**Background**

A maker of assembly equipment wants to add a screwdriver end effector for collaborative arms to its catalogue. Its customers are small factories where one arm moves between jobs and people work within reach. It is a premium product: reliability and safety count for more than price. About 400 will be made a year.

**Goals**

- Pick steel socket-head screws, M2.5 to M5 and up to 35 mm long, from a presenter and tighten them with up to 3.3 Nm, within 15 %.
- Run screws down at 650 rpm or more, one every 10 seconds.
- Keep bit and screw covered while the arm travels.
- During that travel, call for a stop when the leading end is touched along the spindle with 25 N. Two independent channels, performance level d. The arm then moves up to 10 mm further, and the screw must stay covered.
- Drive a screw 30 mm from a side wall 150 mm high, and M4 screws at the bottom of recesses 13 mm wide and 12 mm deep.
- Come off the arm by hand, without tools.
- Show its state to people in front and above. Let the operator free the arm and store a point from the tool itself.

**Constraints**

- Arm flange: ISO 9409-1-50-4-M6. Bits: ISO 1173 E 6.3, 50 mm long.
- The existing controller supplies 48 V DC, 70 W continuously, through a 4-pin M12 plug. Signals use an 8-pin M12 plug.
- At most 2.7 kg, 180 mm from the flange face to the front, and 360 mm high when fully extended, without cables.
- The arm presses along the screw with up to 100 N. The leading end must also survive 100 N sideways, across the arm's line.
- Indoor use with dust and occasional splashes, IP53.

The designer's answer:

Three loads shape this tool: 3.3 Nm at the bit, 100 N up the spindle, and 100 N sideways on whatever covers the screw. The last is worst when the cover is fully out, because it then has the longest lever to the wrist.

**Covering a screw without pushing on the work**

A spring-loaded sleeve is the simple cover. But it presses on the work during the whole run-down, and it can't draw back by itself to show the bit to a presenter. I drive the sleeve instead. It moves 68.5 mm: at one end the bit stands 15 mm out, at the other the tip is 53.5 mm below the bit. An M5 x 35 screw then ends 15.5 mm inside.

A NEMA 8 stepper with a 4 mm lead screw moves a carriage on two 5 mm rods with ball bushes. At full speed it gives 2π x 0.019 Nm x 0.68 / 0.004 m = 20 N.

For the touch I could read the stepper's current, but friction hides a light contact and one signal isn't two channels. So the stepper stands on a plate that two springs hold down. A push on the sleeve lifts sleeve, carriage, stepper and plate together, at any stroke. After 1.2 mm two vanes darken two separate light barriers. Each spring has a rate of 0.63 N/mm and is squeezed 10 mm, so the trip takes 2 x 0.63 x 11.2 = 14 N, plus about 4 N of drag and weight. The plate can rise 6 mm. Beyond that the steep lead screw turns backward and the sleeve yields.

The sleeve is a 30 mm aluminium tube with 2 mm walls. Its slim tip comes off from outside by three M2 screws, because the tip gets worn and the tube needs cleaning. Three PTFE bushes in the nose guide it. One felt ring outside it and one inside it keep dust out.

**3.3 Nm beside a wall**

The wall 30 mm away sets the width. A housing 52 mm wide leaves 47 mm inside, enough for a 42 mm gearhead and a flat motor 42.8 mm across. With 0.05 Nm/A, direct drive would need 3.3 / 0.05 = 66 A. One 10:1 planetary stage at 90 % brings that to 7.3 A, or about 7.6 A as the motor's iron begins to saturate. At 730 rpm the rotor turns at 764 rad/s and needs 38 V, within the supply. A slimmer, ordinary motor about 65 mm long, in place of this one's 27 mm, would take the tool to 363 mm, over the height limit.

A torque transducer would also lengthen the line. I take torque from motor current instead, with a calibration curve for each tool and a thermistor in the winding. A magnet on the rotor gives its angle.

The spindle is 42CrMo4, with a broached socket for the bit. It runs in a 6900 and a 6800 bearing with their lower faces 60 mm apart. The bit's end bears on the socket's floor. Thrust passes through the lower inner ring and a spacer to the upper bearing, then through a tube to the gearhead, so it never loads the gearhead's shaft. A 2 mm key joins spindle and coupling: 3.3 Nm / 4 mm = 825 N on 8 x 0.8 mm, about 130 MPa.

The screw's head lies on a ring magnet around the bit, centred by a small seat. Each screw size gets its own bit, with holder, magnet and seat. For M4 and M5 the magnet's bore is 4.6 mm. An M2.5's 4.5 mm head would slip into that and an M3's would barely rest on its rim, so these two get a 3 mm bore and a bit that stays slim through it.

**One frame, two shells**

Sleeve, rods, spindle and lead screw must line up. If the housing located each of them, every error would add up across the seam. Instead one milled bracket carries the gearhead on its shelf and the nose under its foot, and holds the rods' upper ends. The nose, with the drives, is a cartridge that four screws free from the main shell. Each dowel pair between nose, bracket and shells works in a hole and a slot, so the dowels' spacing isn't critical.

A closed box would have to be filled blind from one end. I split the housing down the middle, so with the cover off every inner plug is in reach. At 400 a year a casting die won't pay back, so shells, nose and bracket are milled from 6061. That asks for pocket corners a cutter can reach and few set-ups. Round pieces are turned; seal strips and wipers are cut from sheet.

An opal light guide fills the seam up the front and over the corner, so it shows from in front and above. One button sits on the front to store points, and one behind the nose frees the arm.

Both M12 sockets sit high on one side, above the 150 mm wall. The main board stands behind the motor, and a pad carries the bridge's heat into the shell. Short plugged leads run from it to the drives and sensors.

**Hanging it from the wrist**

Bolting straight to the flange would need a key at every change. A plain bayonet comes off by hand, but its play would show at the bit. So a ring stays on the arm, and the tool enters it and twists 45 degrees. Four ramped lugs climb behind a lip and compress three disc springs, which clamp the faces with an estimated 970 N. The dowel that locates the ring on the flange also ends the twist, and a sprung, wedged tooth holds the tool against it. The ring is 7075, anodised for the sliding lugs; the bayonet is stainless.

With the sleeve out, 100 N sideways acts 287.5 mm below the changer's axis: 28.8 Nm. One way, the dowel takes 28.8 / 0.025 = 1,150 N, or 55 MPa on 6 x 3.5 mm. The other way, the tooth takes 28.8 / 0.0305 = 940 N. Its wedge slips back about 0.5 mm until a square land of 1.25 x 3.7 mm meets the plate at about 200 MPa. That is high for 6061, but below its yield of about 275 MPa.

**Order of building**

Spindle and bearings go into the quill, then quill and gearmotor onto the bracket. Bushes, rods and sleeve go into the nose, the bracket closes it, and the stepper's plate follows. Sockets, main board and light board are already in the main shell when the cartridge goes in. The leads are plugged, the cover and rear plate go on, then bayonet, tip and bit.

**Against the brief**

- Torque: 3.3 Nm is met at about 7.6 A, with a gearhead good for 5 Nm. The 15 % is to be tested; I expect 10 %.
- Speed: met, 730 rpm against 650.
- Duty: met for the motor's heat. With 0.7 s of tightening in 10 s the root mean square is 3.3 x √0.07 = 0.87 Nm, against 1.2 Nm continuous (2.7 A). Whether the whole cycle fits into 10 s is still to be worked out.
- Supply: met on average. While tightening, a warm winding takes about 7.6² x 1.2 = 69 W, and the shaft's work and the electronics bring the total past 70 W, to about 90 W, for 0.7 s. That is 63 J of the 700 J that 70 W gives in 10 s; the other 9.3 s may average 68 W, and a free-running screw needs far less. The controller's short-time rating is to be checked.
- Screws: met. Four bits come in the box, for M2.5, M3, M4 and M5, each with its holder, magnet and seat; the model shows M4's.
- Cover: met. After the trip 14.3 mm of cover is left, against 10 mm of arm travel.
- Touch: about 18 N, to be tested. Two independent channels: missed, as both rely on the stepper's current. Performance level d is to be assessed.
- Wall: met, 26 mm from spindle to side. The wider changer begins about 200 mm above the work.
- Recess: met. The seat is 11 mm across in 13 mm, and an M4 head's underside reaches 17 mm past the drawn-in sleeve, for a depth of 12 mm.
- Tool change without tools: met; the latch and both plug nuts work by hand.
- State and teaching: met by the light and the two buttons.
- Interfaces: met, with four M6 screws on a 50 mm circle, a 31.5 mm pilot and a 6 mm dowel at the flange, an E 6.3 x 50 bit, and M12 sockets with 4 and 8 pins.
- Size: met, 159.5 mm deep over the front button, against 180, and 326 mm high over the latch, against 360.
- Mass: estimated at 2.4 kg, to be weighed.
- Thrust: to be tested. 100 N x 95 mm = 9.5 Nm on the changer, and its faces begin to part at about 9.8 Nm. That margin is too thin for an estimated spring force, so stronger disc springs must be chosen, which a hand can still twist in.
- Side load: to be tested. The tube sees 10.3 Nm / 1,140 mm³ = 9 MPa and the slim tip, counted without its rib, about 27 MPa; the tooth and its land are the weak link. The tooth's bending has to be worked out before release. This load also tilts the changer's faces with 100 N x 95 mm = 9.5 Nm, so it needs the stronger springs too.
- IP53: to be tested. The seals have several butt joints.
- Reliability: not shown. The wear of lead nut, bushes and gearhead at one screw every 10 s needs an endurance test.
- Cost: not costed.

Some weak spots stay open. The stepper's 20 N is only just above the trip force. It must run the sleeve out more slowly, where 0.026 Nm gives 28 N. If the stepper loses current, the sleeve yields before the plate lifts, and the controller must notice from the position sensor. If it keeps holding current, yielding beyond the trip takes 2π x 0.016 / (0.004 x 0.6) = 42 N. Without current neither light barrier sees a touch, and one position sensor isn't two channels. Before release each stop channel must itself open when the stepper's current fails. How two separate monitors tell that from a coil's normal passing through zero has to be worked out; the model below doesn't have them. A sideways touch doesn't trip anything, nor does a touch on the bit while the sleeve is drawn in; both are left to the arm's own force limit. Whether that protects against the sideways touch has to be measured at the sleeve's tip. For the bit that isn't enough, because the limit must let through the 100 N that presses the screw. So the controller keeps the sleeve out until its tip is 4 mm from the work or presenter, too close for a finger, and draws it in only as the arm comes down, at 50 mm/s at most. Whether this slower approach fits into the 10 s has to be worked out. A 100 N push fore and aft at full reach would open the changer's faces, though it shouldn't tip the tool off: it gives 28.8 Nm, and tipping takes about 970 N x 35 mm = 34 Nm. The new springs have to be tested with this push as well.

design.py (build123d, millimetres) builds the pieces and their assembly, and ends with product, the parts list, where each made piece names the folder of its shop programs. Its other words: bodies: what moves as one, the first standing still; joins: how the copies of a body hold; joints: a tree, each at 0 in the pose drawn; stops: copies that meet at the end of a range; couples: gears, screws, belts and cables; springs: their two ends; order: each copy with the way it comes from, and how far; show: about six seconds of the product at work; stands: false if it is held, hung or bolted down; mounted: what a wall, door or bench holds; part_of: the larger machine; carries: the load of its use; yearly: how many are made in a year; spec: the ratings, loads, sizes and flows of such a product; drives: what moves each axis; tools: tool points with their payload; unit: two parts of one bought reducer or screw; harnesses: wires and cables with their ends, holds and runs, cut to length. Part 1 of 3:

FILE: design.py
"""Collaborative screwdriver end effector, 3.3 Nm, with a driven safety sleeve and a twist-lock tool changer.

Sizes count from the spindle axis (x, y) and from the housing's underside (z). The arm lies toward +x.
"""
from math import atan2, cos, degrees, radians, sin, sqrt, tan
from typing import NamedTuple

from build123d import *


UP, DOWN, REAR, FRONT, FAR, NEAR = (0, 0, 1), (0, 0, -1), (1, 0, 0), (-1, 0, 0), (0, 1, 0), (0, -1, 0)
RISING, HANGING = (Align.CENTER, Align.CENTER, Align.MIN), (Align.CENTER, Align.CENTER, Align.MAX)
PITCH = {2: 0.4, 2.5: 0.45, 3: 0.5, 4: 0.7, 6: 1, 13.5: 0.75, 19: 1}
CLEAR = {2: 2.4, 2.5: 2.9, 3: 3.4, 4: 4.5, 6: 6.6}
SUNK_HEAD = 2.24  # ISO 10642 head, in diameters
DRILL_POINT, REAM_STOCK, REAM_RUNOUT = 140, 0.2, 0.8
LEAD_IN, SLIP, RUN, GAP, BOND, SNUG, PRESS = 0.4, 0.05, 0.1, 0.1, 0.03, 0.02, 0.02
ACETAL_PRESS, BUSH_PLAY = 0.08, 0.2  # a pressed bush closes by its interference, which leaves 0.12 of play
DOWEL_SEAT_D, DOWEL_SEAT_DEPTH, DOWEL_SLOT_L = 3 + SNUG, 4, 4  # cover and bracket slip over two ISO 2338 3 m6 pins by a hole and a slot
DOWEL_MOUTH = DOWEL_SEAT_D + 2 * LEAD_IN

# Housing
HOUSING_FRONT, HOUSING_REAR, HOUSING_H, SHELL_T = -52.5, 84.5, 140, 26
FRONT_R, REAR_R, BEVEL, REAR_BEVEL, SEAM_BEVEL = 20, 7, 5, 0.5, 0.3
BADGE_AT, BADGE_L, BADGE_W, BADGE_DEPTH, BADGE_BEVEL = (50.5, 19), 51, 15, 1, 0.8
SOCKETS, SOCKET_D = [(42.5, 126.5), (64.5, 126.5)], 12  # M12 x 1, IEC 61076-2-101
TEACH_Z, TEACH_D, TEACH_BEZEL, TEACH_L = 32.5, 19, 22, 17
WALL, REAR_WALL, FLOOR, POCKET_R = 5, 7, 2.5, 4.5
SHELL_SCREWS = [(-36.5, 12), (75, 12), (75, 113), (-36.5, 113)]
SHELL_DOWELS = [(-42.5, 13), (75, 106.5)]
STEP_X, STEP_Z, EAR_X, EAR_Z, LEDGE_Z, PILLAR_D = -32.5, 16.5, 70.5, (103, 117), (31, 90), 8
SEAL_W, SEAL_T, SEAL_GROOVE_W, SEAL_GROOVE_DEPTH, SEAL_BUTT = 1.5, 1.5, 2.3, 1.2, 0.3  # squeezed 20 %
TEACH_CORD, TEACH_GROOVE_D, TEACH_GROOVE_W, SCREW_SEAL_SEAT = 1.5, 23.4, 2, (5.6, 0.8)
TEACH_NECK_D, TEACH_NUT_D, TEACH_NUT_FLATS, TEACH_NUT_T, SOCKET_FLAT, SEAT_FLARE = 21, 24, 22, 3, 5.2, 1.5
GUIDE_FROM_Z, GUIDE_T = 50.5, 3
GUIDE_TO_X, GUIDE_W, GUIDE_MIRROR, GUIDE_PINS = -25, 10, 2.5, [(-49.5, 56), (-49.5, 116)]
GUIDE_FACED = GUIDE_T - GAP  # room for its bond, so that the shells close on each other
SEAL_PLUG_D, SEAL_PLUG_L, SEAL_PLUG_ROOM = 2, 2.7, 1.6  # they carry the seal round both ends of the light guide
SEAL_PLUGS = [(HOUSING_FRONT + WALL / 2, GUIDE_FROM_Z - SEAL_PLUG_ROOM / 2), (GUIDE_TO_X + SEAL_PLUG_ROOM / 2, HOUSING_H - WALL / 2)]
INNER_FRONT, INNER_REAR, INNER_TOP, INNER_Y = HOUSING_FRONT + WALL, HOUSING_REAR - REAR_WALL, HOUSING_H - WALL, SHELL_T - FLOOR

# Nose
NOSE_L, BARREL_R, BARREL_BEVEL = 85, 21, 5
WEB_REAR, WEB_DROP, WEB_SLOPE, WEB_END, WEB_CORNER_R, WEB_SWEEP_R, WEB_BEVEL = 56.5, 30.5, 35, 7, 10, 30, 2.5
FREE_Y, FREE_Z, FREE_D, FREE_BEZEL, FREE_L = -9, -13.5, 13.5, 17.5, 11
NECK_INSET, NECK_R, NECK_H, NECK_CORD, NECK_GROOVE_W, NECK_GROOVE_DEPTH = 1, 4, 5.2, 1.5, 2, 1.1
SHOULDER_Z = -0.2  # the nose hangs on the drive bracket, and the shells' wall slides in between its shoulder and its head
HEAD_FRONT, HEAD_REAR, HEAD_TOP, HEAD_R = -28, 62, 13, 3
CAVITY_R, CAVITY_CORNER, NOSE_FLOOR, WEB_WALL = 17.5, 6.5, -44, 3.5
CAVITY_STEPS = [(32, CAVITY_R, NOSE_FLOOR), (45.5, CAVITY_R, -35), (WEB_REAR - WEB_WALL, 12, -26)]  # rear end, half width, floor
NOSE_SCREWS = [(x, y) for x in (-24, 52) for y in (-16.5, 16.5)]
NOSE_DOWELS = [(58.5, 0), (-24, 0)]
NOSE_BUSH_D, NOSE_BUSH_L, NOSE_BUSH_Z, WIPER_T = 33, 11, -82, 3
WIPER_Z = NOSE_BUSH_Z + 2 * NOSE_BUSH_L
RING_GROOVE_D, RING_GROOVE_W, RING_GROOVE_Z = 34.2, 0.8, WIPER_Z + WIPER_T + NOSE_BUSH_L

# Sleeve and its drive
TIP_Z, TIP_D, TIP_L, RIB_X, RIB_R, TUBE_D = -132.5, 15, 47, 12, 3, 30
FLUTE_X, FLUTE_D, FLUTE_DEPTH = -1, 3, 0.3
TIP_SEAM, TIP_PCD, TIP_SCREW_Z, TIP_COUNTERBORE = 55.5, 23, 54, 4.2
TIP_BORE, TIP_PILOT, TIP_PILOT_L, TUBE_BORE, TUBE_FLOOR, SLEEVE_L = 12.5, 16, 2, 26, 60, 156.5
STROKE_IN, STROKE_OUT, TRIP = 16, 52.5, 6  # bit 15 proud, tool 325 high, lift on a touch
CARRIAGE_Z, CARRIAGE_H, CARRIAGE_R, CARRIAGE_REAR, LOBE_W, LOBE_REAR, DOG_Z, DOG_SEAT = 10.5, 15, 17, 28, 16, 38, 4, 25.3
RODS, ROD_D, ROD_L, ROD_SEAT, ROD_MOUTH = [(20.5, -10.5), (20.5, 10.5)], 5, 105, 7, 6.2
BUSH_D, BUSH_L, BALL_BUSH_D, STOP_D, STOP_T = 7, 8, 10, 12, 2  # the ball bushes are LM5
LEAD_X, LEAD_D, LEAD_L, LEAD = 33, 3.5, 93, 4
NUT_D, NUT_L, NUT_FLANGE, NUT_SCREWS = 6.5, 7, 2.5, (-5.5, 5.5)
STEPPER_W, STEPPER_L, STEPPER_PILOT, STEPPER_HOLES = 20, 38, 15, 16  # NEMA 8 face
PLUNGER_W, PLUNGER_L, PLUNGER_T, STEPPER_SEAT, STOP_TUBE, PINS_Y = 22, 43, 8, 4.5, (6.5, 4.2), (-16, 16)
PIN_STOP_D, PIN_HEAD_D, PIN_HEAD_T, PIN_STUD_D, PIN_STUD_L, PIN_PILOT_L, PIN_KEY, PIN_NUT = 8, 10, 3, 4, 9.5, 4.5, 3, (7, 2)
SPRING_D, SPRING_WIRE, SPRING_FITTED, SPRING_FREE, SPRING_COILS = 9.8, 0.7, 15, 25, 5  # 13 N together, 21 N at full lift
BARRIERS_Y, BARRIER_X, BARRIER_Z, BARRIER_L, BARRIER_T, BARRIER_HOLE_X, BARRIER_HOLES = (0, 14), 46, 60, 16, 6, 12.5, (-4, 4)
VANE_W, VANE_T, VANE_L, VANE_Z = 2, 6.2, 6.5, 1  # the beams stay dark from 1.2 of lift to the stop
SENSOR_X, SENSOR_Y, SENSOR_T, SENSOR_Z, SENSOR_L, SENSOR_SCREWS_Z = 30, 11.5, 5, -34, 77, (30, 38)
FLAG_MAGNET, FLAG_Z = (4, 1.5), 11.5
ANGLE_T, ANGLE_TABLE, ANGLE_H, ANGLE_STEP, ANGLE_Y, ANGLE_SCREWS = 3, 8, 17, 5, (-7.5, 21.5), [(-3, 48.5), (9, 48.5)]
CARRIAGE_TOP = CARRIAGE_Z + CARRIAGE_H

# Drive bracket
FOOT_TOP, SHELF_Z, SHELF_TOP, BRACKET_R = 18, 49, 55, 3
POST_W, POST_SEAT, POSTS, POST_SCREWS_Z, POST_DOWEL_Z = 8, -10, [(-24, 12), (44, 17)], (25, 43), 34  # posts: x, far face
WIRE_WAY_X, WIRE_WAY_D, GROMMET, NUT_WINDOW = 52, 7.6, (8, 6), (10, 17)
SHELF_REAR = POSTS[1][0] + POST_W / 2
STOP_TUBE_L = SHELF_TOP - CARRIAGE_TOP - NUT_FLANGE - STROKE_IN

# Spindle line
GEAR_D, GEAR_L, GEAR_PILOT, GEAR_PILOT_L, GEAR_PCD, GEAR_RATIO, GEAR_CORNERS = 42, 34, 26, 2, 35, 10, 35
ANNULUS_D, PLANETS_Z, PLANETS_W = 36, 15, 8
SUN_D = ANNULUS_D / (GEAR_RATIO - 1)
SHAFT_D, SHAFT_L, KEY_W, KEY_L, KEY_SEAT, KEY_HUB = 8, 20, 2, 10, 1.2, 1  # DIN 6885 A 2 x 2
QUILL_FLANGE, QUILL_D, QUILL_END_Z, WIPER_SEAT_D, WIPER_SEAT_Z, WIPER_SQUEEZE, WIPER_LEAD_IN = 4, 25, -49, 22.6, -42, 0.4, 0.6
UPPER_BEARING, LOWER_BEARING = (10, 22, 6, 13.8), (10, 19, 5, 12.9)  # 6900 and 6800: bore, outside, width, inner ring
UPPER_BEARING_Z, LOWER_BEARING_Z, JOURNAL_D, SPACER_D, COLLAR_L = 13, -47, 10, 12.5, 3
LOCK_PITCH, LOCKNUT_D, LOCKNUT_FACE, LOCKNUT_T, LOCKNUT_SLOT = 0.75, 18, 13.5, 4, (2, 3)  # DIN 981 KM 0
COUPLING_Z, COUPLING_D, COUPLING_L, STUB_L, COUPLING_SCREW_Z = 26, 16, 26, 12, 6
MOTOR_PLATE_T, MOTOR_D, MOTOR_L, MOTOR_FLANGE, MOTOR_PILOT, MOTOR_PCD, MOTOR_SHAFT, MOTOR_TAB = 3, 42.8, 27, 5, 14, 22, 4, (21.5, 12.4)
STANDOFF_L, ENCODER_MAGNET, MAGNET_SUNK, MAGNET_LIFT, CARRIER_D = 35, (6, 2.5), 1.5, 3.5, 9
GEAR_Z = SHELF_TOP + QUILL_FLANGE
MOTOR_Z = GEAR_Z + GEAR_L + MOTOR_PLATE_T
ENCODER_Z = MOTOR_Z + STANDOFF_L

# Bit, ISO 1173 E 6.3, and its holder
BIT_Z, BIT_L, BIT_HEX, BIT_HEX_L, BIT_SHANK, BIT_GROOVE_AT, BIT_GROOVE_D, BIT_GROOVE_R = -131.5, 50, 6.35, 25, 4.5, 9.5, 4.7, 2.4
CHUCK_D, CHUCK_DEPTH, CHUCK_HEX, BAND_SEAT, BAND_W, BAND_T = 11.2, 15, 6.4, 10.2, 4, 0.3
RELIEF_D, RELIEF_W = 7.6, 3  # the broach runs out in this groove, and the bit's end bears on the socket's flat floor
BALL_D, BALL_AT, BALL_SEAT_AT = 2.5, 3.95, 3.85  # the ball's centre from the axis: on the bit, and in its spherical seat, whose mouth is 2.14 across
SCREW = 4  # the size drawn, ISO 4762; its head lies flat on the magnet, and each size has its own bit, holder, magnet and seat
BIT_KEY, BIT_KEY_L, BIT_IN_HEAD, SEAT_MOUTH, SEAT_DEPTH, MAGNET_BORE = {
    2.5: (2, 7, 1.1, 4.8, 1.5, 3), 3: (2.5, 7, 1.3, 5.8, 2, 3), 4: (3, 5, 2, 7.3, 3, 4.6), 5: (4, 5, 2, 8.8, 3, 4.6)}[SCREW]
HOLDER_D, HOLDER_SPIGOT, HOLDER_SCREW_Z, RING_MAGNET, SEAT_BORE = 11, 4, 12, (8, MAGNET_BORE, 4), 8.2
SEAT_L = SEAT_DEPTH + RING_MAGNET[2] + HOLDER_SPIGOT
CHUCK_Z = BIT_Z + BIT_L - CHUCK_DEPTH
BALL_Z = BIT_Z + BIT_L - BIT_GROOVE_AT + sqrt((BIT_GROOVE_R - BALL_D / 2) ** 2 - (BIT_GROOVE_D / 2 + BIT_GROOVE_R - BALL_AT) ** 2)  # it draws the bit home
HOLDER_Z = BIT_Z + BIT_IN_HEAD + RING_MAGNET[2]
HOLDER_L = BIT_Z + BIT_L - BIT_HEX_L - HOLDER_Z

# Rear plate and changer; their own z points at the arm and their y up
MOUNT_Z, CHANGER_D, DISC_T, RING_T, RING_BEVEL, FACET = 102.5, 70, 10.5, 10.5, 3, 7.5
PLATE_W, PLATE_T, PLATE_UP, PLATE_DOWN, PLATE_R, PLATE_BLEND, PLATE_BEVEL, PLATE_BEVEL_END = 50, 5, 34.5, 75.5, 8, 2.2, 1.2, -28
LATCH_W, LATCH_T, LATCH_AT, LATCH_PROUD, LATCH_R = 10, 6, 4.3, 3.5, 2
PLATE_SCREW_X, PLATE_SCREWS_Y = 18.5, (4.5, -20.5, -64.5)
HUB_D, HUB_SUNK, LIP_T, LUG_T, LUG_SPAN, LUG_W, RACE_D, RACE_W, TWIST, HUB_PCD = 28, 2, 3.5, 3.5, 35.4, 9.5, 37, 4, 45, 22
HUB_LIFT, RAMP_L, RAMP_ANGLE = 0.2, 2.8, 8  # the twist draws the bayonet off its seat, against its springs
DISC_SPRING, DISC_SPRINGS, DISC_SPRING_FITTED = (16, 8.2, 0.9), 3, 1  # DIN 2093 A 16, 1.25 free, in series: 970 N locked, 730 N off the arm
DRAW_SHOULDER, DRAW_HEAD, DRAW_THREAD = (8, 6), (13, 2.8), (6, 8)
LATCH_L, LATCH_TRAVEL, TOOTH_R, TOOTH_D, TOOTH_OUT, TOOTH_SHANK, TRACK_DEPTH = 15, 3.5, 30.5, 5, 4, (4, 5.5), 4.4
TRACK_PLAY, LATCH_TAKE_UP, WEDGE_KNEE, WEDGE_ANGLE, FLANK_GAP = 0.4, 0.8, (0.5, 1.2), 16, 0.15
DOWEL_OUT = 3.5  # the flange dowel stands into the rear plate and ends the twist
LATCH_SPRING_D, LATCH_SPRING_WIRE, LATCH_SPRING_FITTED, LATCH_SPRING_FREE, LATCH_SPRING_COILS = 3.8, 0.4, 8, 10, 7
FLANGE_PCD, FLANGE_PILOT, FLANGE_PILOT_L, FLANGE_DOWEL, FLANGE_PIN_ANGLE, FLANGE_SEAT = 50, 31.5, 3, 6, 270, 5.5  # ISO 9409-1-50-4-M6
BAYONET_L = HUB_SUNK - HUB_LIFT + LIP_T + LUG_T
BAYONET_WEB = DRAW_SHOULDER[1] - DISC_SPRINGS * DISC_SPRING_FITTED - HUB_LIFT
TOOTH_L = LATCH_AT - LATCH_T / 2 + TOOTH_OUT
RING_X = HOUSING_REAR + DISC_T
BAYONET_X = RING_X - HUB_SUNK + HUB_LIFT
LATCH_FOOT = CHANGER_D / 2 + LATCH_PROUD - LATCH_L

# Plugs, counted from the housing's face
SOCKET_FLANGE, SOCKET_OUT, SOCKET_IN, PLUG_NUT_FROM, PLUG_NUT_TO, PLUG_AXIS = 2, 12, 11, 4, 15, 25
POWER_PLUG_L, POWER_PLUG_DROOP, SIGNAL_PLUG_L, SIGNAL_PLUG_DROOP = 27, 52, 30, 45

# Boards; outlines and holes are (x, z), corners with their radius
BOARD_T, MAIN_BOARD_Y, LIGHT_BOARD_Y, BOSS_D = 1.6, -18, -5.5, 7
MAIN_BOSS_D = 6  # the earthed bosses stay inside the main board's copper-free circles
MAIN_BOARD = [(50, 23, 1), (76.5, 23, 1), (76.5, 98, 1), (69.5, 98, 1), (69.5, 116, 1), (32, 116, 1), (32, 121, 1), (23, 121, 1), (23, 83, 1), (50, 83, 1)]
MAIN_BOARD_SCREWS = [(73.3, 27), (73.3, 94), (27, 87), (55, 57), (55, 112.5)]
LIGHT_BOARD_FOOT, LIGHT_BOARD_W, LIGHT_BOARD_INSET, LIGHT_BOARD_SCREWS = (-28, 52, 100), 6, WALL + 0.3, [(-36.5, 58), (-36.5, 95)]  # foot: rear edge, from z, to z
ENCODER_TABS = [(-29, -13, 12), (32, -1, 18)]  # end x, middle y and width, on the board, which faces down
PAD_AT, PAD_SIZE, PAD_T, PAD_SQUEEZE, PAD_RIM = (61, 77), (16, 10), 1.5, 0.25, 0.5
PAD_SEAT = MAIN_BOARD_Y - PAD_T + PAD_SQUEEZE
EARTH_AT, EARTH_Y = (26, 125.3), -16


def circle_of(diameter, count, start=0):
    return [(diameter / 2 * cos(radians(start + 360 / count * k)), diameter / 2 * sin(radians(start + 360 / count * k))) for k in range(count)]


def square_of(side, x=0):
    return [(x + a * side / 2, b * side / 2) for a in (-1, 1) for b in (-1, 1)]


def at_z(points, z):
    return [(x, y, z) for x, y in points]


def at_y(points, y):
    return [(x, y, z) for x, z in points]


def at_x(points, x):
    return [(x, y, z) for y, z in points]


GEAR_SCREWS, MOTOR_SCREWS = circle_of(GEAR_PCD, 4, 45), circle_of(MOTOR_PCD, 3)
HUB_DOWELS, TIP_SCREWS = circle_of(HUB_PCD, 2, 90), circle_of(TIP_PCD, 3, 180)
FLANGE_SCREWS, FLANGE_PIN = circle_of(FLANGE_PCD, 4, 45), circle_of(FLANGE_PCD, 1, FLANGE_PIN_ANGLE)
POST_SCREWS, POST_DOWELS = [(x, z) for x, _ in POSTS for z in POST_SCREWS_Z], [(x, POST_DOWEL_Z) for x, _ in POSTS]
DISC_SCREWS = [(s * PLATE_SCREW_X, y) for y in PLATE_SCREWS_Y[:2] for s in (-1, 1)]
TAIL_SCREWS = [(s * PLATE_SCREW_X, PLATE_SCREWS_Y[2]) for s in (-1, 1)]
BARRIER_SCREWS = [(BARRIER_X + BARRIER_HOLE_X, y + dy) for y in BARRIERS_Y for dy in BARRIER_HOLES]


class Holes(NamedTuple):
    """Like holes that start at their spots and run one way: drilled, reamed, tapped, or flat-bottomed."""
    kind: str
    d: float
    depth: float
    way: tuple
    spots: list
    blind: bool = False
    counterbore: tuple = ()
    countersink: float = 0

    @property
    def drill_d(self):
        return self.d - PITCH[self.d] if self.kind == "tap" else round(self.d - REAM_STOCK, 1) if self.kind == "ream" else self.d

    @property
    def drill_depth(self):
        return self.depth + (2 * PITCH[self.d] if self.kind == "tap" else REAM_RUNOUT if self.kind == "ream" else 0)


def plate_threads(side):
    spots = at_x([(side * PLATE_SCREW_X, MOUNT_Z + y) for y in PLATE_SCREWS_Y], HOUSING_REAR)
    return {"upper plate screw": Holes("tap", 4, 8, FRONT, spots[:1], True), "lower plate screws": Holes("tap", 4, REAR_WALL, FRONT, spots[1:])}


# Hole tables
MAIN_SHELL_HOLES = {
    "cover screws": Holes("tap", 3, 9, NEAR, at_y(SHELL_SCREWS, 0), True, counterbore=SCREW_SEAL_SEAT),
    "cover dowels": Holes("ream", 3, 5, NEAR, at_y(SHELL_DOWELS, 0), True),
    "light guide pins": Holes("ream", 2, 4.5, NEAR, at_y(GUIDE_PINS, -GUIDE_T / 2), True),
    "bracket screws": Holes("tap", 4, 9.5, NEAR, at_y(POST_SCREWS, POST_SEAT), True),
    "bracket dowels": Holes("ream", 3, 5, NEAR, at_y(POST_DOWELS, POST_SEAT), True),
    "main board screws": Holes("tap", 2.5, 5.3, NEAR, at_y(MAIN_BOARD_SCREWS, MAIN_BOARD_Y), True),
    "light board screws": Holes("tap", 2.5, 5.3, NEAR, at_y(LIGHT_BOARD_SCREWS, LIGHT_BOARD_Y), True),
    "earth screw": Holes("tap", 3, 6.5, NEAR, at_y([EARTH_AT], EARTH_Y), True),
    **plate_threads(-1)}
COVER_SHELL_HOLES = {
    "cover screws": Holes("drill", CLEAR[3], SHELL_T, NEAR, at_y(SHELL_SCREWS, SHELL_T), counterbore=(6, 3.5)),
    "cover dowel": Holes("ream", DOWEL_SEAT_D, DOWEL_SEAT_DEPTH, FAR, at_y(SHELL_DOWELS[:1], 0), True, countersink=DOWEL_MOUTH),
    **plate_threads(1)}
NOSE_HOLES = {
    "front screws": Holes("tap", 4, HEAD_TOP - NECK_H, DOWN, at_z(NOSE_SCREWS[:2], HEAD_TOP)),
    "rear screws": Holes("tap", 4, 8.2, DOWN, at_z(NOSE_SCREWS[2:], HEAD_TOP), True),
    "dowels": Holes("ream", 3, 5, DOWN, at_z(NOSE_DOWELS, HEAD_TOP), True),
    "rod seats": Holes("ream", ROD_D + BOND, ROD_SEAT, DOWN, at_z(RODS, NOSE_FLOOR), True),
    "button": Holes("tap", FREE_D, FREE_L + 0.5, FRONT, [(WEB_REAR, FREE_Y, FREE_Z)], True)}
BRACKET_HOLES = {
    "nose screws": Holes("drill", CLEAR[4], FOOT_TOP - HEAD_TOP, UP, at_z(NOSE_SCREWS, HEAD_TOP)),
    "nose dowel": Holes("ream", DOWEL_SEAT_D, FOOT_TOP - HEAD_TOP, UP, at_z(NOSE_DOWELS[:1], HEAD_TOP), True, countersink=4),
    "wire way": Holes("drill", WIRE_WAY_D, FOOT_TOP - HEAD_TOP, UP, [(WIRE_WAY_X, 0, HEAD_TOP)]),
    "gearhead screws": Holes("drill", CLEAR[4], SHELF_TOP - SHELF_Z, UP, at_z(GEAR_SCREWS, SHELF_Z), countersink=4 * SUNK_HEAD),
    "rod seats": Holes("ream", ROD_D + SNUG, SHELF_TOP - SHELF_Z, UP, at_z(RODS, SHELF_Z), countersink=ROD_MOUTH),
    "guide pins": Holes("ream", PIN_STUD_D + SNUG, SHELF_TOP - SHELF_Z, DOWN, [(LEAD_X, y, SHELF_TOP) for y in PINS_Y]),
    "post screws": Holes("drill", CLEAR[4], POSTS[1][1] - POST_SEAT, FAR, at_y(POST_SCREWS, POST_SEAT)),
    "post dowel": Holes("ream", DOWEL_SEAT_D, DOWEL_SEAT_DEPTH, FAR, at_y(POST_DOWELS[:1], POST_SEAT), True, countersink=DOWEL_MOUTH),
    "sensor screws": Holes("drill", CLEAR[2.5], POST_W, FRONT, [(SHELF_REAR, SENSOR_Y, z) for z in SENSOR_SCREWS_Z], counterbore=(5, 3)),
    "sensor bracket screws": Holes("tap", 3, 6, FRONT, at_x(ANGLE_SCREWS, SHELF_REAR), True)}
CARRIAGE_HOLES = {
    "bush seats": Holes("ream", BALL_BUSH_D + BOND, CARRIAGE_H, UP, at_z(RODS, 0)),
    "nut seat": Holes("drill", NUT_D + 0.3, NUT_L, DOWN, [(LEAD_X, 0, CARRIAGE_H)]),
    "nut screws": Holes("tap", 2, NUT_L, DOWN, [(LEAD_X, y, CARRIAGE_H) for y in NUT_SCREWS]),
    "dog screw": Holes("tap", 3, CARRIAGE_REAR - TUBE_D / 2 + 0.2, FRONT, [(CARRIAGE_REAR, 0, DOG_Z)], counterbore=(6, CARRIAGE_REAR - DOG_SEAT)),
    "magnet seat": Holes("flat", FLAG_MAGNET[0] + 0.1, FLAG_MAGNET[1], FRONT, [(CARRIAGE_REAR, SENSOR_Y, FLAG_Z)])}
PLUNGER_HOLES = {
    "bush seats": Holes("ream", BUSH_D, PLUNGER_T, DOWN, [(0, y, PLUNGER_T) for y in PINS_Y]),
    "lead screw way": Holes("drill", STOP_TUBE[1], STEPPER_SEAT + STOP_TUBE_L, UP, [(0, 0, -STOP_TUBE_L)]),
    "stepper screws": Holes("drill", CLEAR[2], STEPPER_SEAT, UP, at_z(square_of(STEPPER_HOLES), 0), counterbore=(4.2, 2.3))}
GUIDE_HOLES = {"pins": Holes("flat", 2 + RUN, 1.7, DOWN, at_z(GUIDE_PINS, GUIDE_FACED))}
ANGLE_HOLES = {"light barrier screws": Holes("tap", 3, ANGLE_TABLE, DOWN, [(x - SHELF_REAR, y, 0) for x, y in BARRIER_SCREWS])}
QUILL_HOLES = {"gearhead screws": Holes("drill", CLEAR[4], QUILL_FLANGE, DOWN, at_z(GEAR_SCREWS, GEAR_Z))}
MOTOR_PLATE_HOLES = {
    "motor screws": Holes("drill", CLEAR[3], MOTOR_PLATE_T + 1, UP, at_z(MOTOR_SCREWS, -1), countersink=3 * SUNK_HEAD),
    "motor pilot": Holes("ream", MOTOR_PILOT, MOTOR_PLATE_T + 1, UP, [(0, 0, -1)]),
    "standoffs": Holes("drill", CLEAR[3], MOTOR_PLATE_T, UP, at_z(square_of(GEAR_CORNERS), 0))}
SLEEVE_HOLES = {"dog hole": Holes("drill", 3.1, 3, FRONT, [(TUBE_D / 2, 0, CARRIAGE_Z + DOG_Z - TIP_Z)]),
                "tip screws": Holes("tap", 2, TUBE_FLOOR - TIP_SEAM, UP, at_z(TIP_SCREWS, TIP_SEAM))}
TIP_HOLES = {"screw heads": Holes("flat", TIP_COUNTERBORE, TIP_SCREW_Z - TIP_L, UP, at_z(TIP_SCREWS, TIP_L)),
             "screws": Holes("drill", CLEAR[2], TIP_SEAM - TIP_SCREW_Z, DOWN, at_z(TIP_SCREWS, TIP_SEAM))}
TEACH_NUT_HOLES = {"button": Holes("tap", TEACH_D, WALL + TEACH_NUT_T, DOWN, [(0, 0, TEACH_NUT_T)])}
COUPLING_HOLES = {"set screw": Holes("tap", 3, 5, REAR, [(-COUPLING_D / 2, 0, COUPLING_SCREW_Z)])}
HOLDER_HOLES = {"set screw": Holes("tap", 3, 4.2, REAR, [(-HOLDER_D / 2, 0, HOLDER_SCREW_Z)])}
SPINDLE_HOLES = {"ball way": Holes("flat", BALL_D + RUN, CHUCK_D / 2 - BALL_SEAT_AT, NEAR, [(0, CHUCK_D / 2, BALL_Z)])}
REAR_PLATE_HOLES = {
    "disc screws": Holes("drill", CLEAR[4], DISC_T, DOWN, at_z(DISC_SCREWS, DISC_T), counterbore=(8, 7)),
    "tail screws": Holes("drill", CLEAR[4], PLATE_T, DOWN, at_z(TAIL_SCREWS, PLATE_T), countersink=4 * SUNK_HEAD),
    "draw screw": Holes("tap", DRAW_THREAD[0], DISC_T - HUB_SUNK, DOWN, [(0, 0, DISC_T - HUB_SUNK)]),
    "bayonet dowels": Holes("ream", 3, 5, DOWN, at_z(HUB_DOWELS, DISC_T - HUB_SUNK), True)}
BAYONET_HOLES = {
    "draw screw": Holes("drill", DISC_SPRING[1], BAYONET_L, DOWN, [(0, 0, BAYONET_L)], counterbore=(DISC_SPRING[0] + 0.5, BAYONET_L - BAYONET_WEB)),
    "dowels": Holes("ream", 3 + SLIP, BAYONET_L, DOWN, at_z(HUB_DOWELS, BAYONET_L))}
RING_HOLES = {
    "flange screws": Holes("drill", CLEAR[6], RING_T, UP, at_z(FLANGE_SCREWS, 0), counterbore=(11, FLANGE_SEAT)),
    "flange dowel": Holes("ream", FLANGE_DOWEL, RING_T, UP, at_z(FLANGE_PIN, 0))}
LATCH_HOLES = {
    "tooth": Holes("ream", TOOTH_SHANK[0], LATCH_T, REAR, [(-LATCH_T / 2, 0, TOOTH_R - LATCH_FOOT)]),
    "spring seat": Holes("flat", LATCH_SPRING_D + 0.3, LATCH_SPRING_FITTED - LATCH_TRAVEL, UP, [(0, 0, 0)])}


# ---------------------------------------------------------------- shared features and outlines

def drill(table):
    """Cuts a table of holes into the part that is being built."""
    for holes in table.values():
        for spot in holes.spots:
            mouth = Plane(spot, z_dir=-Vector(holes.way))
            with Locations(mouth):
                Cylinder(holes.d / 2, holes.depth, align=HANGING, mode=Mode.SUBTRACT)
                if holes.counterbore:
                    Cylinder(holes.counterbore[0] / 2, holes.counterbore[1], align=HANGING, mode=Mode.SUBTRACT)
                if holes.countersink:
                    Cone(0, holes.countersink / 2, holes.countersink / 2, align=HANGING, mode=Mode.SUBTRACT)
            if holes.blind:
                r, floor = holes.drill_d / 2, -holes.drill_depth
                core = outline([(0, 0), (r, 0), (r, floor), (0, floor - r / tan(radians(DRILL_POINT / 2)))])
                revolve(mouth.location * Plane.XZ.location * core, Axis(spot, holes.way), mode=Mode.SUBTRACT)


def outline(corners):
    """A face through corners (u, v) or (u, v, radius)."""
    turn = sum(a[0] * b[1] - b[0] * a[1] for a, b in zip(corners, corners[1:] + corners[:1]))
    with BuildSketch(mode=Mode.PRIVATE) as face:
        Polygon(*[c[:2] for c in (corners if turn > 0 else corners[::-1])], align=None)
        for u, v, radius in (c for c in corners if len(c) > 2):
            fillet(face.vertices().sort_by_distance((u, v, 0))[0], radius)
    return face.sketch


def d_outline(radius, rear, corner):
    """Half round about the spindle in front, straight sides, rounded corners at the rear."""
    with BuildSketch(mode=Mode.PRIVATE) as face:
        with BuildLine():
            ThreePointArc((0, radius), (-radius, 0), (0, -radius))
            Polyline((0, -radius), (rear, -radius), (rear, radius), (0, radius))
        make_face()
        fillet(face.vertices().group_by(Axis.X)[-1], corner)
    return face.sketch


def box_outline(u0, v0, u1, v1, radius):
    return outline([(u0, v0, radius), (u1, v0, radius), (u1, v1, radius), (u0, v1, radius)])


def section(corners):
    """The half section (r, z) of a turned piece."""
    return Plane.XZ * outline(corners)


def housing_outline(inset=0):
    front, rear, top = HOUSING_FRONT + inset, HOUSING_REAR - inset, HOUSING_H - inset
    rear_r = max(REAR_R - inset, 1)
    return outline([(front, inset, FRONT_R - inset), (rear, inset, rear_r), (rear, top, rear_r), (front, top, FRONT_R - inset)])


def face_outline(outset=0):
    """The flat of a shell's side, inside its bevel."""
    return box_outline(HOUSING_FRONT + BEVEL - outset, BEVEL - outset, HOUSING_REAR - REAR_BEVEL + outset, HOUSING_H - BEVEL + outset, FRONT_R - BEVEL + outset)


def room_outline(bay_from, bay_to):
    """A shell's hollow; between the two heights it runs out to the rear wall."""
    return outline([(INNER_FRONT, STEP_Z, POCKET_R), (STEP_X, STEP_Z, 3), (STEP_X, WALL, POCKET_R), (EAR_X, WALL, POCKET_R), (EAR_X, bay_from, 2),
                    (INNER_REAR, bay_from, POCKET_R), (INNER_REAR, bay_to, POCKET_R), (EAR_X, bay_to, 2), (EAR_X, EAR_Z[1], 2),
                    (INNER_REAR, EAR_Z[1], POCKET_R), (INNER_REAR, INNER_TOP, POCKET_R), (INNER_FRONT, INNER_TOP, FRONT_R - WALL)])


def band_outline(inset, width, from_z=GUIDE_FROM_Z, to_x=GUIDE_TO_X):
    """A band that runs up the housing's front and over its corner."""
    front, top = HOUSING_FRONT + inset, HOUSING_H - inset
    return outline([(front, from_z), (front + width, from_z), (front + width, top - width, FRONT_R - inset - width),
                    (to_x, top - width), (to_x, top), (front, top, FRONT_R - inset)])


def seal_path(which):
    """A stretch of the wall's middle line. The strips butt against the nose's O-ring, the teach button's O-ring and the light guide."""
    mid, neck, past = WALL / 2, NECK_INSET - GAP, SEAL_PLUG_ROOM - SEAL_GROOVE_W / 2
    front, rear, top = HOUSING_FRONT + mid, HOUSING_REAR - mid, HOUSING_H - mid
    radius, *corners = {
        "shell": (REAR_R, (GUIDE_TO_X - SEAL_BUTT, top), (rear, top), (rear, mid), (WEB_REAR - neck, mid)),
        "corner": (FRONT_R, (neck - BARREL_R, mid), (front, mid), (front, TEACH_Z - TEACH_GROOVE_D / 2)),
        "short": (0, (front, TEACH_Z + TEACH_GROOVE_D / 2), (front, GUIDE_FROM_Z + SEAL_BUTT)),
        "guide": (FRONT_R, (front, GUIDE_FROM_Z), (front, top), (GUIDE_TO_X, top)),
        "guide and plugs": (FRONT_R, (front, GUIDE_FROM_Z - past), (front, top), (GUIDE_TO_X + past, top))}[which]
    with BuildLine(mode=Mode.PRIVATE) as path:
        if radius:
            FilletPolyline(*corners, radius=radius - mid)
        else:
            Line(*corners)
    return path.wire()


def seal_outline(which, width):
    with BuildSketch(mode=Mode.PRIVATE) as face:
        SlotArc(seal_path(which), width)
    return face.sketch


def neck_outline(outset=0):
    return d_outline(BARREL_R - NECK_INSET + outset, WEB_REAR - NECK_INSET + outset, NECK_R + outset)


def nose_seat_outline():
    """The shells' opening for the nose, flared at the seam so that it slides over the O-ring."""
    rear = WEB_REAR - NECK_INSET + GAP
    with BuildSketch(mode=Mode.PRIVATE) as face:
        add(neck_outline(GAP))
        add(outline([(rear, -SEAT_FLARE), (rear + LEAD_IN, 0), (rear, SEAT_FLARE)]))
    return face.sketch


def socket_outline(play=0):
    """An M12 socket's thread with its flat, which lies opposite the way that the angled plug points."""
    with BuildSketch(mode=Mode.PRIVATE) as face:
        Circle((SOCKET_D + play) / 2)
        with Locations((-SOCKET_FLAT - play / 2, 0)):
            Rectangle(SOCKET_D, SOCKET_D, align=(Align.MAX, Align.CENTER), mode=Mode.SUBTRACT)
        fillet(face.vertices().group_by(Axis.X)[0], 1.6)
    return face.sketch


def socket_holes():
    return [Plane.XZ * Pos(spot) * Rot(Z=-angle) * socket_outline(RUN) for spot, angle in zip(SOCKETS, (POWER_PLUG_DROOP, SIGNAL_PLUG_DROOP))]


def web_outline():
    """The nose's web from the side; it runs down to the barrel's end, whose bevel trims it."""
    knee = -WEB_DROP - (WEB_REAR - WEB_END) * tan(radians(WEB_SLOPE))
    return outline([(0, 0), (0, -NOSE_L), (WEB_END, -NOSE_L), (WEB_END, knee, WEB_SWEEP_R), (WEB_REAR, -WEB_DROP, WEB_CORNER_R), (WEB_REAR, 0)])


def cross_outline(hub, span, width, root, turn):
    """A hub with four lugs."""
    with BuildSketch(mode=Mode.PRIVATE) as face:
        Circle(hub / 2)
        for angle in (0, 90):
            RectangleRounded(span, width, 2.5, rotation=angle)
        fillet([v for v in face.vertices() if abs(Vector(v).length - hub / 2) < 1e-3], root)
    return face.sketch.rotate(Axis.Z, turn)


def tube(outside, bore, length, lead_in=0):
    with BuildPart() as piece:
        with BuildSketch():
            Circle(outside / 2)
            if bore:
                Circle(bore / 2, mode=Mode.SUBTRACT)
        extrude(amount=length)
        if lead_in:
            chamfer(piece.edges().filter_by(GeomType.CIRCLE), lead_in)
    return piece.part


def hexagon(flats):
    with BuildSketch(mode=Mode.PRIVATE) as face:
        RegularPolygon(flats / 2, 6, major_radius=False)
    return face.sketch


def side_plane(y):
    return Plane.XZ.offset(-y)


def dowel_slot_outline(dowels, outset=0):
    """The second dowel's slot points at the first dowel: its flanks set the angle, and its length takes up the error in their distance."""
    (u0, v0), (u1, v1) = dowels
    with BuildSketch(mode=Mode.PRIVATE) as face:
        with Locations((u1, v1)):
            SlotOverall(DOWEL_SLOT_L + 2 * outset, DOWEL_SEAT_D + 2 * outset, rotation=degrees(atan2(v1 - v0, u1 - u0)))
    return face.sketch


def dowel_slot(dowels, face, way):
    """The slot's room with its lead-in, running that way from the plane of a face."""
    with BuildPart(mode=Mode.PRIVATE) as slot:
        extrude(face * dowel_slot_outline(dowels), DOWEL_SEAT_DEPTH, dir=way)
        extrude(face * dowel_slot_outline(dowels, LEAD_IN), LEAD_IN, dir=way, taper=45)
    return slot.part


# ---------------------------------------------------------------- housing and nose

def shell_blank(side):
    """What both shells share. side: -1 toward the sockets, 1 the cover."""
    out = (0, side, 0)
    with BuildPart() as crown:
        extrude(Plane.XZ * face_outline(2 * BEVEL), SHELL_T, dir=out)
        chamfer(crown.edges().group_by(Axis((0, 0, 0), out))[-1], 2 * BEVEL)
    with BuildPart() as shell:
        extrude(Plane.XZ * housing_outline(), SHELL_T, dir=out)
        chamfer(shell.edges().group_by(Axis((0, 0, 0), out))[0], SEAM_BEVEL)
        add(crown.part, mode=Mode.INTERSECT)
        extrude(Plane.XZ * room_outline(STEP_Z, EAR_Z[0]), -MAIN_BOARD_Y if side < 0 else INNER_Y, dir=out, mode=Mode.SUBTRACT)
        extrude(Plane.XZ * band_outline(-1, WALL + 2, GUIDE_FROM_Z - GAP, GUIDE_TO_X + GAP), GUIDE_T / 2, dir=out, mode=Mode.SUBTRACT)
        extrude(nose_seat_outline(), WALL, dir=UP, mode=Mode.SUBTRACT)
        with BuildSketch(Plane.YZ.offset(HOUSING_FRONT)):
            with Locations((0, TEACH_Z)):
                Circle(TEACH_NECK_D / 2 + GAP)
        extrude(amount=WALL, mode=Mode.SUBTRACT)
        with Locations((HOUSING_FRONT + WALL / 2, 0, TEACH_Z)):
            Cylinder(TEACH_GROOVE_D / 2, TEACH_GROOVE_W, rotation=(0, 90, 0), mode=Mode.SUBTRACT)
    return shell.part


def make_main_shell():
    floor = side_plane(-INNER_Y)
    with BuildPart() as shell:
        add(shell_blank(-1))
        extrude(Plane.XZ * room_outline(*LEDGE_Z), INNER_Y, dir=NEAR, mode=Mode.SUBTRACT)
        for spots, d, top in ((SHELL_SCREWS[3:], PILLAR_D, 0), (MAIN_BOARD_SCREWS[2:], MAIN_BOSS_D, MAIN_BOARD_Y),
                              (LIGHT_BOARD_SCREWS, BOSS_D, LIGHT_BOARD_Y), ([EARTH_AT], BOSS_D, EARTH_Y)):
            with BuildSketch(floor):
                with Locations(*spots):
                    Circle(d / 2)
            extrude(amount=INNER_Y + top, dir=FAR)
        with BuildSketch(floor):  # seats of the drive bracket
            with Locations(*POST_DOWELS):
                SlotCenterToCenter(POST_SCREWS_Z[1] - POST_SCREWS_Z[0], POST_W + 1, rotation=90)
        extrude(amount=INNER_Y + POST_SEAT, dir=FAR)
        with BuildSketch(floor):  # pedestal that cools the motor bridge
            with Locations(PAD_AT):
                RectangleRounded(*(size + 3 for size in PAD_SIZE), 5)
        extrude(amount=INNER_Y + PAD_SEAT + PAD_RIM, dir=FAR)
        with BuildSketch(side_plane(PAD_SEAT)):
            with Locations(PAD_AT):
                RectangleRounded(*(size + 0.6 for size in PAD_SIZE), 3.3)
        extrude(amount=PAD_RIM, dir=FAR, mode=Mode.SUBTRACT)
        for which in ("shell", "corner", "short"):
            extrude(Plane.XZ * seal_outline(which, SEAL_GROOVE_W), SEAL_GROOVE_DEPTH, dir=NEAR, mode=Mode.SUBTRACT)
        with BuildSketch(side_plane(-SHELL_T)):
            with Locations(BADGE_AT):
                SlotOverall(BADGE_L, BADGE_W)
        extrude(amount=BADGE_DEPTH, dir=FAR, mode=Mode.SUBTRACT)
        chamfer(shell.faces().sort_by(Axis.Y)[0].inner_wires().edges(), BADGE_BEVEL)
        for hole in socket_holes():
            extrude(hole, SHELL_T, dir=NEAR, mode=Mode.SUBTRACT)
        drill(MAIN_SHELL_HOLES)
    return shell.part


def make_cover_shell():
    with BuildPart() as shell:
        add(shell_blank(1))
        with BuildSketch(Plane.XZ):
            with Locations(SHELL_SCREWS[3]):
                Circle(PILLAR_D / 2)
        extrude(amount=INNER_Y, dir=FAR)
        with BuildSketch(Plane.YZ.offset(HOUSING_FRONT)):  # relief: the wall slides in behind the button's bezel
            with Locations((0, TEACH_Z)):
                Circle(TEACH_BEZEL / 2 + GAP)
        extrude(amount=2 * GAP, mode=Mode.SUBTRACT)
        extrude(Plane.XZ * seal_outline("guide and plugs", SEAL_GROOVE_W), GUIDE_T / 2 + SEAL_GROOVE_DEPTH, dir=FAR, mode=Mode.SUBTRACT)
        add(dowel_slot(SHELL_DOWELS, Plane.XZ, FAR), mode=Mode.SUBTRACT)
        drill(COVER_SHELL_HOLES)
    return shell.part


def nose_skin():
    """Barrel and web, bevelled."""
    with BuildPart() as skin:
        extrude(Plane.XZ * web_outline(), BARREL_R, both=True)
        flanks = skin.edges().group_by(Axis.Y)
        chamfer([e for e in flanks[0] + flanks[-1] if e.center().X > 1 and -NOSE_L + 0.1 < e.center().Z < -0.1], WEB_BEVEL)
        Cylinder(BARREL_R, NOSE_L, align=HANGING, rotation=(0, 0, 90))
        end_r = BARREL_R - BARREL_BEVEL
        Cone(end_r, end_r + NOSE_L, NOSE_L, align=HANGING, rotation=(0, 0, 90), mode=Mode.INTERSECT)
    return skin.part


def make_nose():
    with BuildPart() as nose:
        add(nose_skin())
        shoulder, land = Plane.XY.offset(SHOULDER_Z), (WALL - NECK_GROOVE_W) / 2
        split(bisect_by=shoulder, keep=Keep.BOTTOM)
        extrude(shoulder * neck_outline(), land - SHOULDER_Z)
        extrude(neck_outline(-NECK_GROOVE_DEPTH), NECK_H)
        extrude(Plane.XY.offset(WALL - land) * neck_outline(), NECK_H - WALL + land)
        extrude(Plane.XY.offset(NECK_H) * box_outline(HEAD_FRONT, -BARREL_R, HEAD_REAR, BARREL_R, HEAD_R), HEAD_TOP - NECK_H)
        for rear, half, floor in CAVITY_STEPS:
            corner = CAVITY_CORNER if half == CAVITY_R else POCKET_R
            extrude(Plane.XY.offset(floor) * d_outline(half, rear, corner), HEAD_TOP - floor, mode=Mode.SUBTRACT)
        way, seat = TUBE_D / 2 + 0.3, NOSE_BUSH_D / 2
        revolve(section([(0, -NOSE_L), (way, -NOSE_L), (way, NOSE_BUSH_Z), (seat, NOSE_BUSH_Z), (seat, NOSE_FLOOR), (0, NOSE_FLOOR)]), Axis.Z, mode=Mode.SUBTRACT)
        with Locations((0, 0, RING_GROOVE_Z)):
            Cylinder(RING_GROOVE_D / 2, RING_GROOVE_W, align=RISING, mode=Mode.SUBTRACT)
        drill(NOSE_HOLES)
    return nose.part


def make_light_guide():
    """Opal band in the seam. Its inner edge is a 45 degree mirror over the LEDs."""
    with BuildPart() as guide:
        extrude(band_outline(0, GUIDE_W), GUIDE_FACED)
        inner = housing_outline(GUIDE_W).wire()
        chamfer([e for e in guide.edges() if inner.distance_to(e @ 0.5) < 0.01], GUIDE_MIRROR)
        drill(GUIDE_HOLES)
    return guide.part


def teach_nut_outside():
    neck, r, end = TEACH_NECK_D / 2, TEACH_NUT_D / 2, 2 * GAP - WALL
    return [(neck - 0.3, end), (neck, end + 0.8), (neck, 0), (r - LEAD_IN, 0), (r, LEAD_IN), (r, TEACH_NUT_T)]


def make_teach_nut():
    """A sleeve nut: its plain neck covers the button's thread inside the wall and carries the O-ring."""
    with BuildPart() as nut:
        revolve(section([(0, teach_nut_outside()[0][1]), *teach_nut_outside(), (0, TEACH_NUT_T)]), Axis.Z)
        Box(2 * TEACH_NUT_D, TEACH_NUT_FLATS, 2 * WALL, mode=Mode.INTERSECT)
        drill(TEACH_NUT_HOLES)
    return nut.part


def strip_seal(which):
    path = seal_path(which)
    with BuildPart() as seal:
        with BuildSketch(Plane(path @ 0, x_dir=UP, z_dir=path % 0)):
            Rectangle(SEAL_T, SEAL_W, align=(Align.MIN, Align.CENTER))
        sweep(path=path)
    return seal.part


def make_shell_seal():
    return strip_seal("shell")


def make_corner_seal():
    return strip_seal("corner")


def make_short_seal():
    return strip_seal("short")


def make_guide_seal():
    return strip_seal("guide")


def make_nose_seal():
    with BuildPart() as seal:
        path = neck_outline(NECK_CORD / 2 - NECK_GROOVE_DEPTH).wire()
        with BuildSketch(Plane(path @ 0, z_dir=path % 0)):
            Circle(NECK_CORD / 2)
        sweep(path=path)
    return seal.part


# ---------------------------------------------------------------- rear plate and changer

def plate_outline():
    return box_outline(-PLATE_W / 2, -PLATE_DOWN, PLATE_W / 2, PLATE_UP, PLATE_R)

def flank(gap, low, high):
    """The locking flank about the tooth's centre: a wedge, then a square land that still locks if the wedge is forced back."""
    (u, v), slope = WEDGE_KNEE, tan(radians(WEDGE_ANGLE))
    return [(u + (v - low) * slope, low), (u + gap, v - gap / slope), (u + gap, high)]


def track_outline():
    """The latch tooth's way: a ramp presses it in during the twist, and it springs out into the notch, where it wedges the tool against the flange dowel."""
    low, wide, end = TOOTH_R - LATCH_TRAVEL, TOOTH_D + 2 * TRACK_PLAY, TOOTH_D / 2 + LATCH_TAKE_UP + 2 * GAP
    spot = lambda r, angle: circle_of(2 * r, 1, 90 - angle)[0]
    *wedge, corner = flank(FLANK_GAP, -LATCH_TRAVEL, end)
    with BuildSketch(mode=Mode.PRIVATE) as face:
        for middle, last in ((low, low), (low + LATCH_TRAVEL / 4, TOOTH_R)):
            SlotArc(Edge.make_three_point_arc(spot(low, 0), spot(middle, TWIST / 2), spot(last, TWIST)), wide)
        with Locations(spot(low + (LATCH_TRAVEL + LATCH_TAKE_UP - 2 * GAP) / 2, TWIST)):
            SlotCenterToCenter(LATCH_TRAVEL + LATCH_TAKE_UP - 2 * GAP, wide + GAP, rotation=90 - TWIST)
        add(Pos(0, TOOTH_R) * outline([*wedge, (*corner, 1.05), (-wide / 2, end, 2), (-wide / 2, -LATCH_TRAVEL)]))
    return face.sketch


def stop_slot_outline():
    """The flange dowel's way; in the locked position the dowel lies in its round end."""
    short = degrees(RUN / (FLANGE_PCD / 2))
    with BuildSketch(mode=Mode.PRIVATE) as face:
        SlotArc(Edge.make_three_point_arc(*(circle_of(FLANGE_PCD, 1, FLANGE_PIN_ANGLE - short - turn)[0] for turn in (0, TWIST / 2, TWIST))), FLANGE_DOWEL + 2 * RUN)
    return face.sketch


def make_rear_plate():
    with BuildPart() as bevel:  # runs out short of the disc
        with Locations((0, PLATE_BEVEL_END, PLATE_T)):
            Box(CHANGER_D, PLATE_DOWN, PLATE_BEVEL, align=(Align.CENTER, Align.MAX, Align.MAX))
        extrude(Plane.XY.offset(PLATE_T - PLATE_BEVEL) * plate_outline(), PLATE_BEVEL, taper=45, mode=Mode.SUBTRACT)
        with Locations(*[(s * PLATE_W / 2, PLATE_BEVEL_END, PLATE_T) for s in (-1, 1)]):
            Cone(0, PLATE_BEVEL, PLATE_BEVEL, align=HANGING)
    with BuildPart() as plate:
        with BuildSketch() as base:
            add(plate_outline())
            Circle(CHANGER_D / 2)
            fillet([v for v in base.vertices() if abs(Vector(v).length - CHANGER_D / 2) < 1e-3 and abs(abs(v.X) - PLATE_W / 2) < 1e-3], PLATE_BLEND)
        extrude(amount=PLATE_T)
        add(bevel.part, mode=Mode.SUBTRACT)
        r = CHANGER_D / 2
        revolve(section([(0, 0), (r, 0), (r, DISC_T - LEAD_IN), (r - LEAD_IN, DISC_T), (HUB_D / 2 + LEAD_IN, DISC_T), (HUB_D / 2, DISC_T - LEAD_IN),
                         (HUB_D / 2, DISC_T - HUB_SUNK), (0, DISC_T - HUB_SUNK)]), Axis.Z)
        for s in (-1, 1):  # facets where the disc overhangs the housing
            extrude(section([(s * (r - FACET), 0), (s * (r + 1), 0), (s * (r + 1), FACET + 1)]), r, both=True, mode=Mode.SUBTRACT)
        for way in (track_outline(), stop_slot_outline()):
            extrude(Plane.XY.offset(DISC_T) * way, TRACK_DEPTH, dir=DOWN, mode=Mode.SUBTRACT)
        drill(REAR_PLATE_HOLES)
    return plate.part


def make_bayonet():
    """Slides on two dowels. The ramps of its lugs climb the ring's lip, and its springs then clamp the rear plate to the ring."""
    under, top, run = BAYONET_L - LUG_T, RAMP_L - LUG_W / 2, 2 * RAMP_L
    ramp = Plane.YZ * outline([(top, under), (top - run, under), (top - run, under + run * tan(radians(RAMP_ANGLE)))])
    with BuildPart() as ramps:
        for k, way in enumerate(circle_of(2, 4, TWIST)):
            extrude(Rot(Z=TWIST + 90 * k) * ramp, LUG_SPAN, dir=way)
        Cylinder(HUB_D / 2, BAYONET_L, align=RISING, mode=Mode.SUBTRACT)
    with BuildPart() as bayonet:
        Cylinder((HUB_D - SLIP) / 2, BAYONET_L, align=RISING)
        chamfer(bayonet.edges().sort_by(Axis.Z)[0], LEAD_IN)
        extrude(Plane.XY.offset(under) * cross_outline(HUB_D - SLIP, LUG_SPAN, LUG_W, 1.6, TWIST), LUG_T)
        chamfer(bayonet.edges().group_by(Axis.Z)[-1], LEAD_IN)
        add(ramps.part, mode=Mode.SUBTRACT)
        drill(BAYONET_HOLES)
    return bayonet.part


def ring_outside():
    r, pilot = CHANGER_D / 2, (FLANGE_PILOT - SLIP) / 2
    return [(pilot - LEAD_IN, RING_T + FLANGE_PILOT_L), (pilot, RING_T + FLANGE_PILOT_L - LEAD_IN), (pilot, RING_T),
            (r - RING_BEVEL, RING_T), (r, RING_T - RING_BEVEL), (r, LEAD_IN), (r - LEAD_IN, 0)]


def make_changer_ring():
    floor = LIP_T + RACE_W
    with BuildPart() as ring:
        revolve(section([(0, RING_T + FLANGE_PILOT_L), *ring_outside(), (HUB_D / 2 + LEAD_IN, 0), (HUB_D / 2, LEAD_IN), (HUB_D / 2, LIP_T),
                         (RACE_D / 2, LIP_T), (RACE_D / 2, floor), (0, floor)]), Axis.Z)
        extrude(cross_outline(HUB_D, LUG_SPAN + 0.8, LUG_W + 1, 1.6, 0), LIP_T, mode=Mode.SUBTRACT)
        with BuildSketch(side_plane(LATCH_FOOT - LATCH_TRAVEL)):  # latch pocket
            with Locations((0, LATCH_AT)):
                RectangleRounded(LATCH_W + SLIP, LATCH_T + SLIP, LATCH_R + SLIP)
        extrude(amount=LATCH_L + LATCH_TRAVEL, dir=FAR, mode=Mode.SUBTRACT)
        with BuildSketch():  # the tooth's slot, whose upper end keeps the latch in while the tool is off
            with Locations((0, TOOTH_R + (LATCH_TAKE_UP - LATCH_TRAVEL) / 2 - 2 * RUN)):
                SlotCenterToCenter(LATCH_TRAVEL + LATCH_TAKE_UP + 2 * RUN, TOOTH_D + 2 * RUN, rotation=90)
        extrude(amount=LATCH_AT, mode=Mode.SUBTRACT)
        drill(RING_HOLES)
    return ring.part


def make_latch():
    with BuildPart() as latch:
        with BuildSketch():
            RectangleRounded(LATCH_T, LATCH_W, LATCH_R)
        extrude(amount=LATCH_L)
        ends = latch.edges().group_by(Axis.Z)
        chamfer(ends[0] + ends[-1], LEAD_IN)
        drill(LATCH_HOLES)
    return latch.part


def tooth_outside():
    shank, end, r = (TOOTH_SHANK[0] + PRESS) / 2, TOOTH_SHANK[1], TOOTH_D / 2
    return [(shank - 0.3, end), (shank, end - 0.5), (shank, 0), (r, 0), (r, 0.3 - TOOTH_L), (r - 0.3, -TOOTH_L)]


def make_latch_tooth():
    waste = outline([*flank(0, -TOOTH_D, TOOTH_D), (TOOTH_D, TOOTH_D), (TOOTH_D, -TOOTH_D)])
    with BuildPart() as tooth:
        revolve(section([(0, TOOTH_SHANK[1]), *tooth_outside(), (0, -TOOTH_L)]), Axis.Z)
        extrude(Plane.XY.offset(-TOOTH_L) * waste, TOOTH_OUT + 2 * GAP, dir=UP, mode=Mode.SUBTRACT)
    return tooth.part


def make_latch_spring():
    return tube(LATCH_SPRING_D, LATCH_SPRING_D - 2 * LATCH_SPRING_WIRE, LATCH_SPRING_FITTED)


# ---------------------------------------------------------------- spindle drive

def shelf_outline():
    (x, far), half = POSTS[0], POST_W / 2
    with BuildSketch(mode=Mode.PRIVATE) as face:
        add(d_outline(GEAR_D / 2, SHELF_REAR, BRACKET_R))
        add(outline([(x - half, POST_SEAT), (0, POST_SEAT), (0, far), (x - half, far)]))
        fillet([v for v in face.vertices() if x < v.X < -1], POCKET_R)
    return face.sketch


def foot_opening():
    return box_outline(-CAVITY_R, -CAVITY_R, SHELF_REAR - POST_W + 0.3, CAVITY_R, BRACKET_R + GAP)


def make_drive_bracket():
    """A closed frame: the foot carries the nose, the shelf the gearhead and the plunger."""
    with BuildPart() as bracket:
        extrude(Plane.XY.offset(HEAD_TOP) * box_outline(HEAD_FRONT, -BARREL_R, HEAD_REAR, BARREL_R, HEAD_R), FOOT_TOP - HEAD_TOP)
        extrude(Plane.XY.offset(SHELF_Z) * shelf_outline(), SHELF_TOP - SHELF_Z, dir=UP)
        for (x, far), inward in zip(POSTS, (1, -1)):
            back, face = x - inward * POST_W / 2, x + inward * POST_W / 2
            toe, blend = face + inward * (BRACKET_R + 1), BRACKET_R + GAP
            post = outline([(back, FOOT_TOP - 1), (toe, FOOT_TOP - 1), (toe, FOOT_TOP), (face, FOOT_TOP, blend),
                            (face, SHELF_Z, blend), (toe, SHELF_Z), (toe, SHELF_Z + 1), (back, SHELF_Z + 1)])
            extrude(side_plane(POST_SEAT) * post, far - POST_SEAT, dir=FAR)
        extrude(Plane.XY.offset(HEAD_TOP) * foot_opening(), FOOT_TOP - HEAD_TOP + BRACKET_R + 1, mode=Mode.SUBTRACT)
        with BuildSketch(Plane.XY.offset(SHELF_TOP)):
            Circle(QUILL_D / 2)
            with Locations((LEAD_X, 0)):  # room for the lead nut's flange
                RectangleRounded(*NUT_WINDOW, BRACKET_R + GAP)
        extrude(amount=SHELF_Z - SHELF_TOP - 1, mode=Mode.SUBTRACT)
        with Locations((0, 0, SHELF_TOP)):
            Cone(QUILL_D / 2, QUILL_D / 2 + 0.6, 0.6, align=HANGING, mode=Mode.SUBTRACT)
        add(dowel_slot(POST_DOWELS, side_plane(POST_SEAT), FAR), mode=Mode.SUBTRACT)
        add(dowel_slot(NOSE_DOWELS, Plane.XY.offset(HEAD_TOP), UP), mode=Mode.SUBTRACT)
        drill(BRACKET_HOLES)
    return bracket.part


def quill_outside():
    r = (QUILL_D - SLIP) / 2
    return [(r - 1, QUILL_END_Z), (r, QUILL_END_Z + 2), (r, SHELF_TOP), (GEAR_D / 2, SHELF_TOP), (GEAR_D / 2, GEAR_Z)]


def quill_inside():
    pilot, upper, lower, floor = GEAR_PILOT / 2, UPPER_BEARING[1] / 2, LOWER_BEARING[1] / 2, GEAR_Z - GEAR_PILOT_L - 0.3
    return [(pilot + LEAD_IN, GEAR_Z), (pilot, GEAR_Z - LEAD_IN), (pilot, floor), (upper + LEAD_IN, floor), (upper, floor - LEAD_IN),
            (upper, UPPER_BEARING_Z), (lower + LEAD_IN, UPPER_BEARING_Z), (lower, UPPER_BEARING_Z - LEAD_IN), (lower, QUILL_END_Z)]
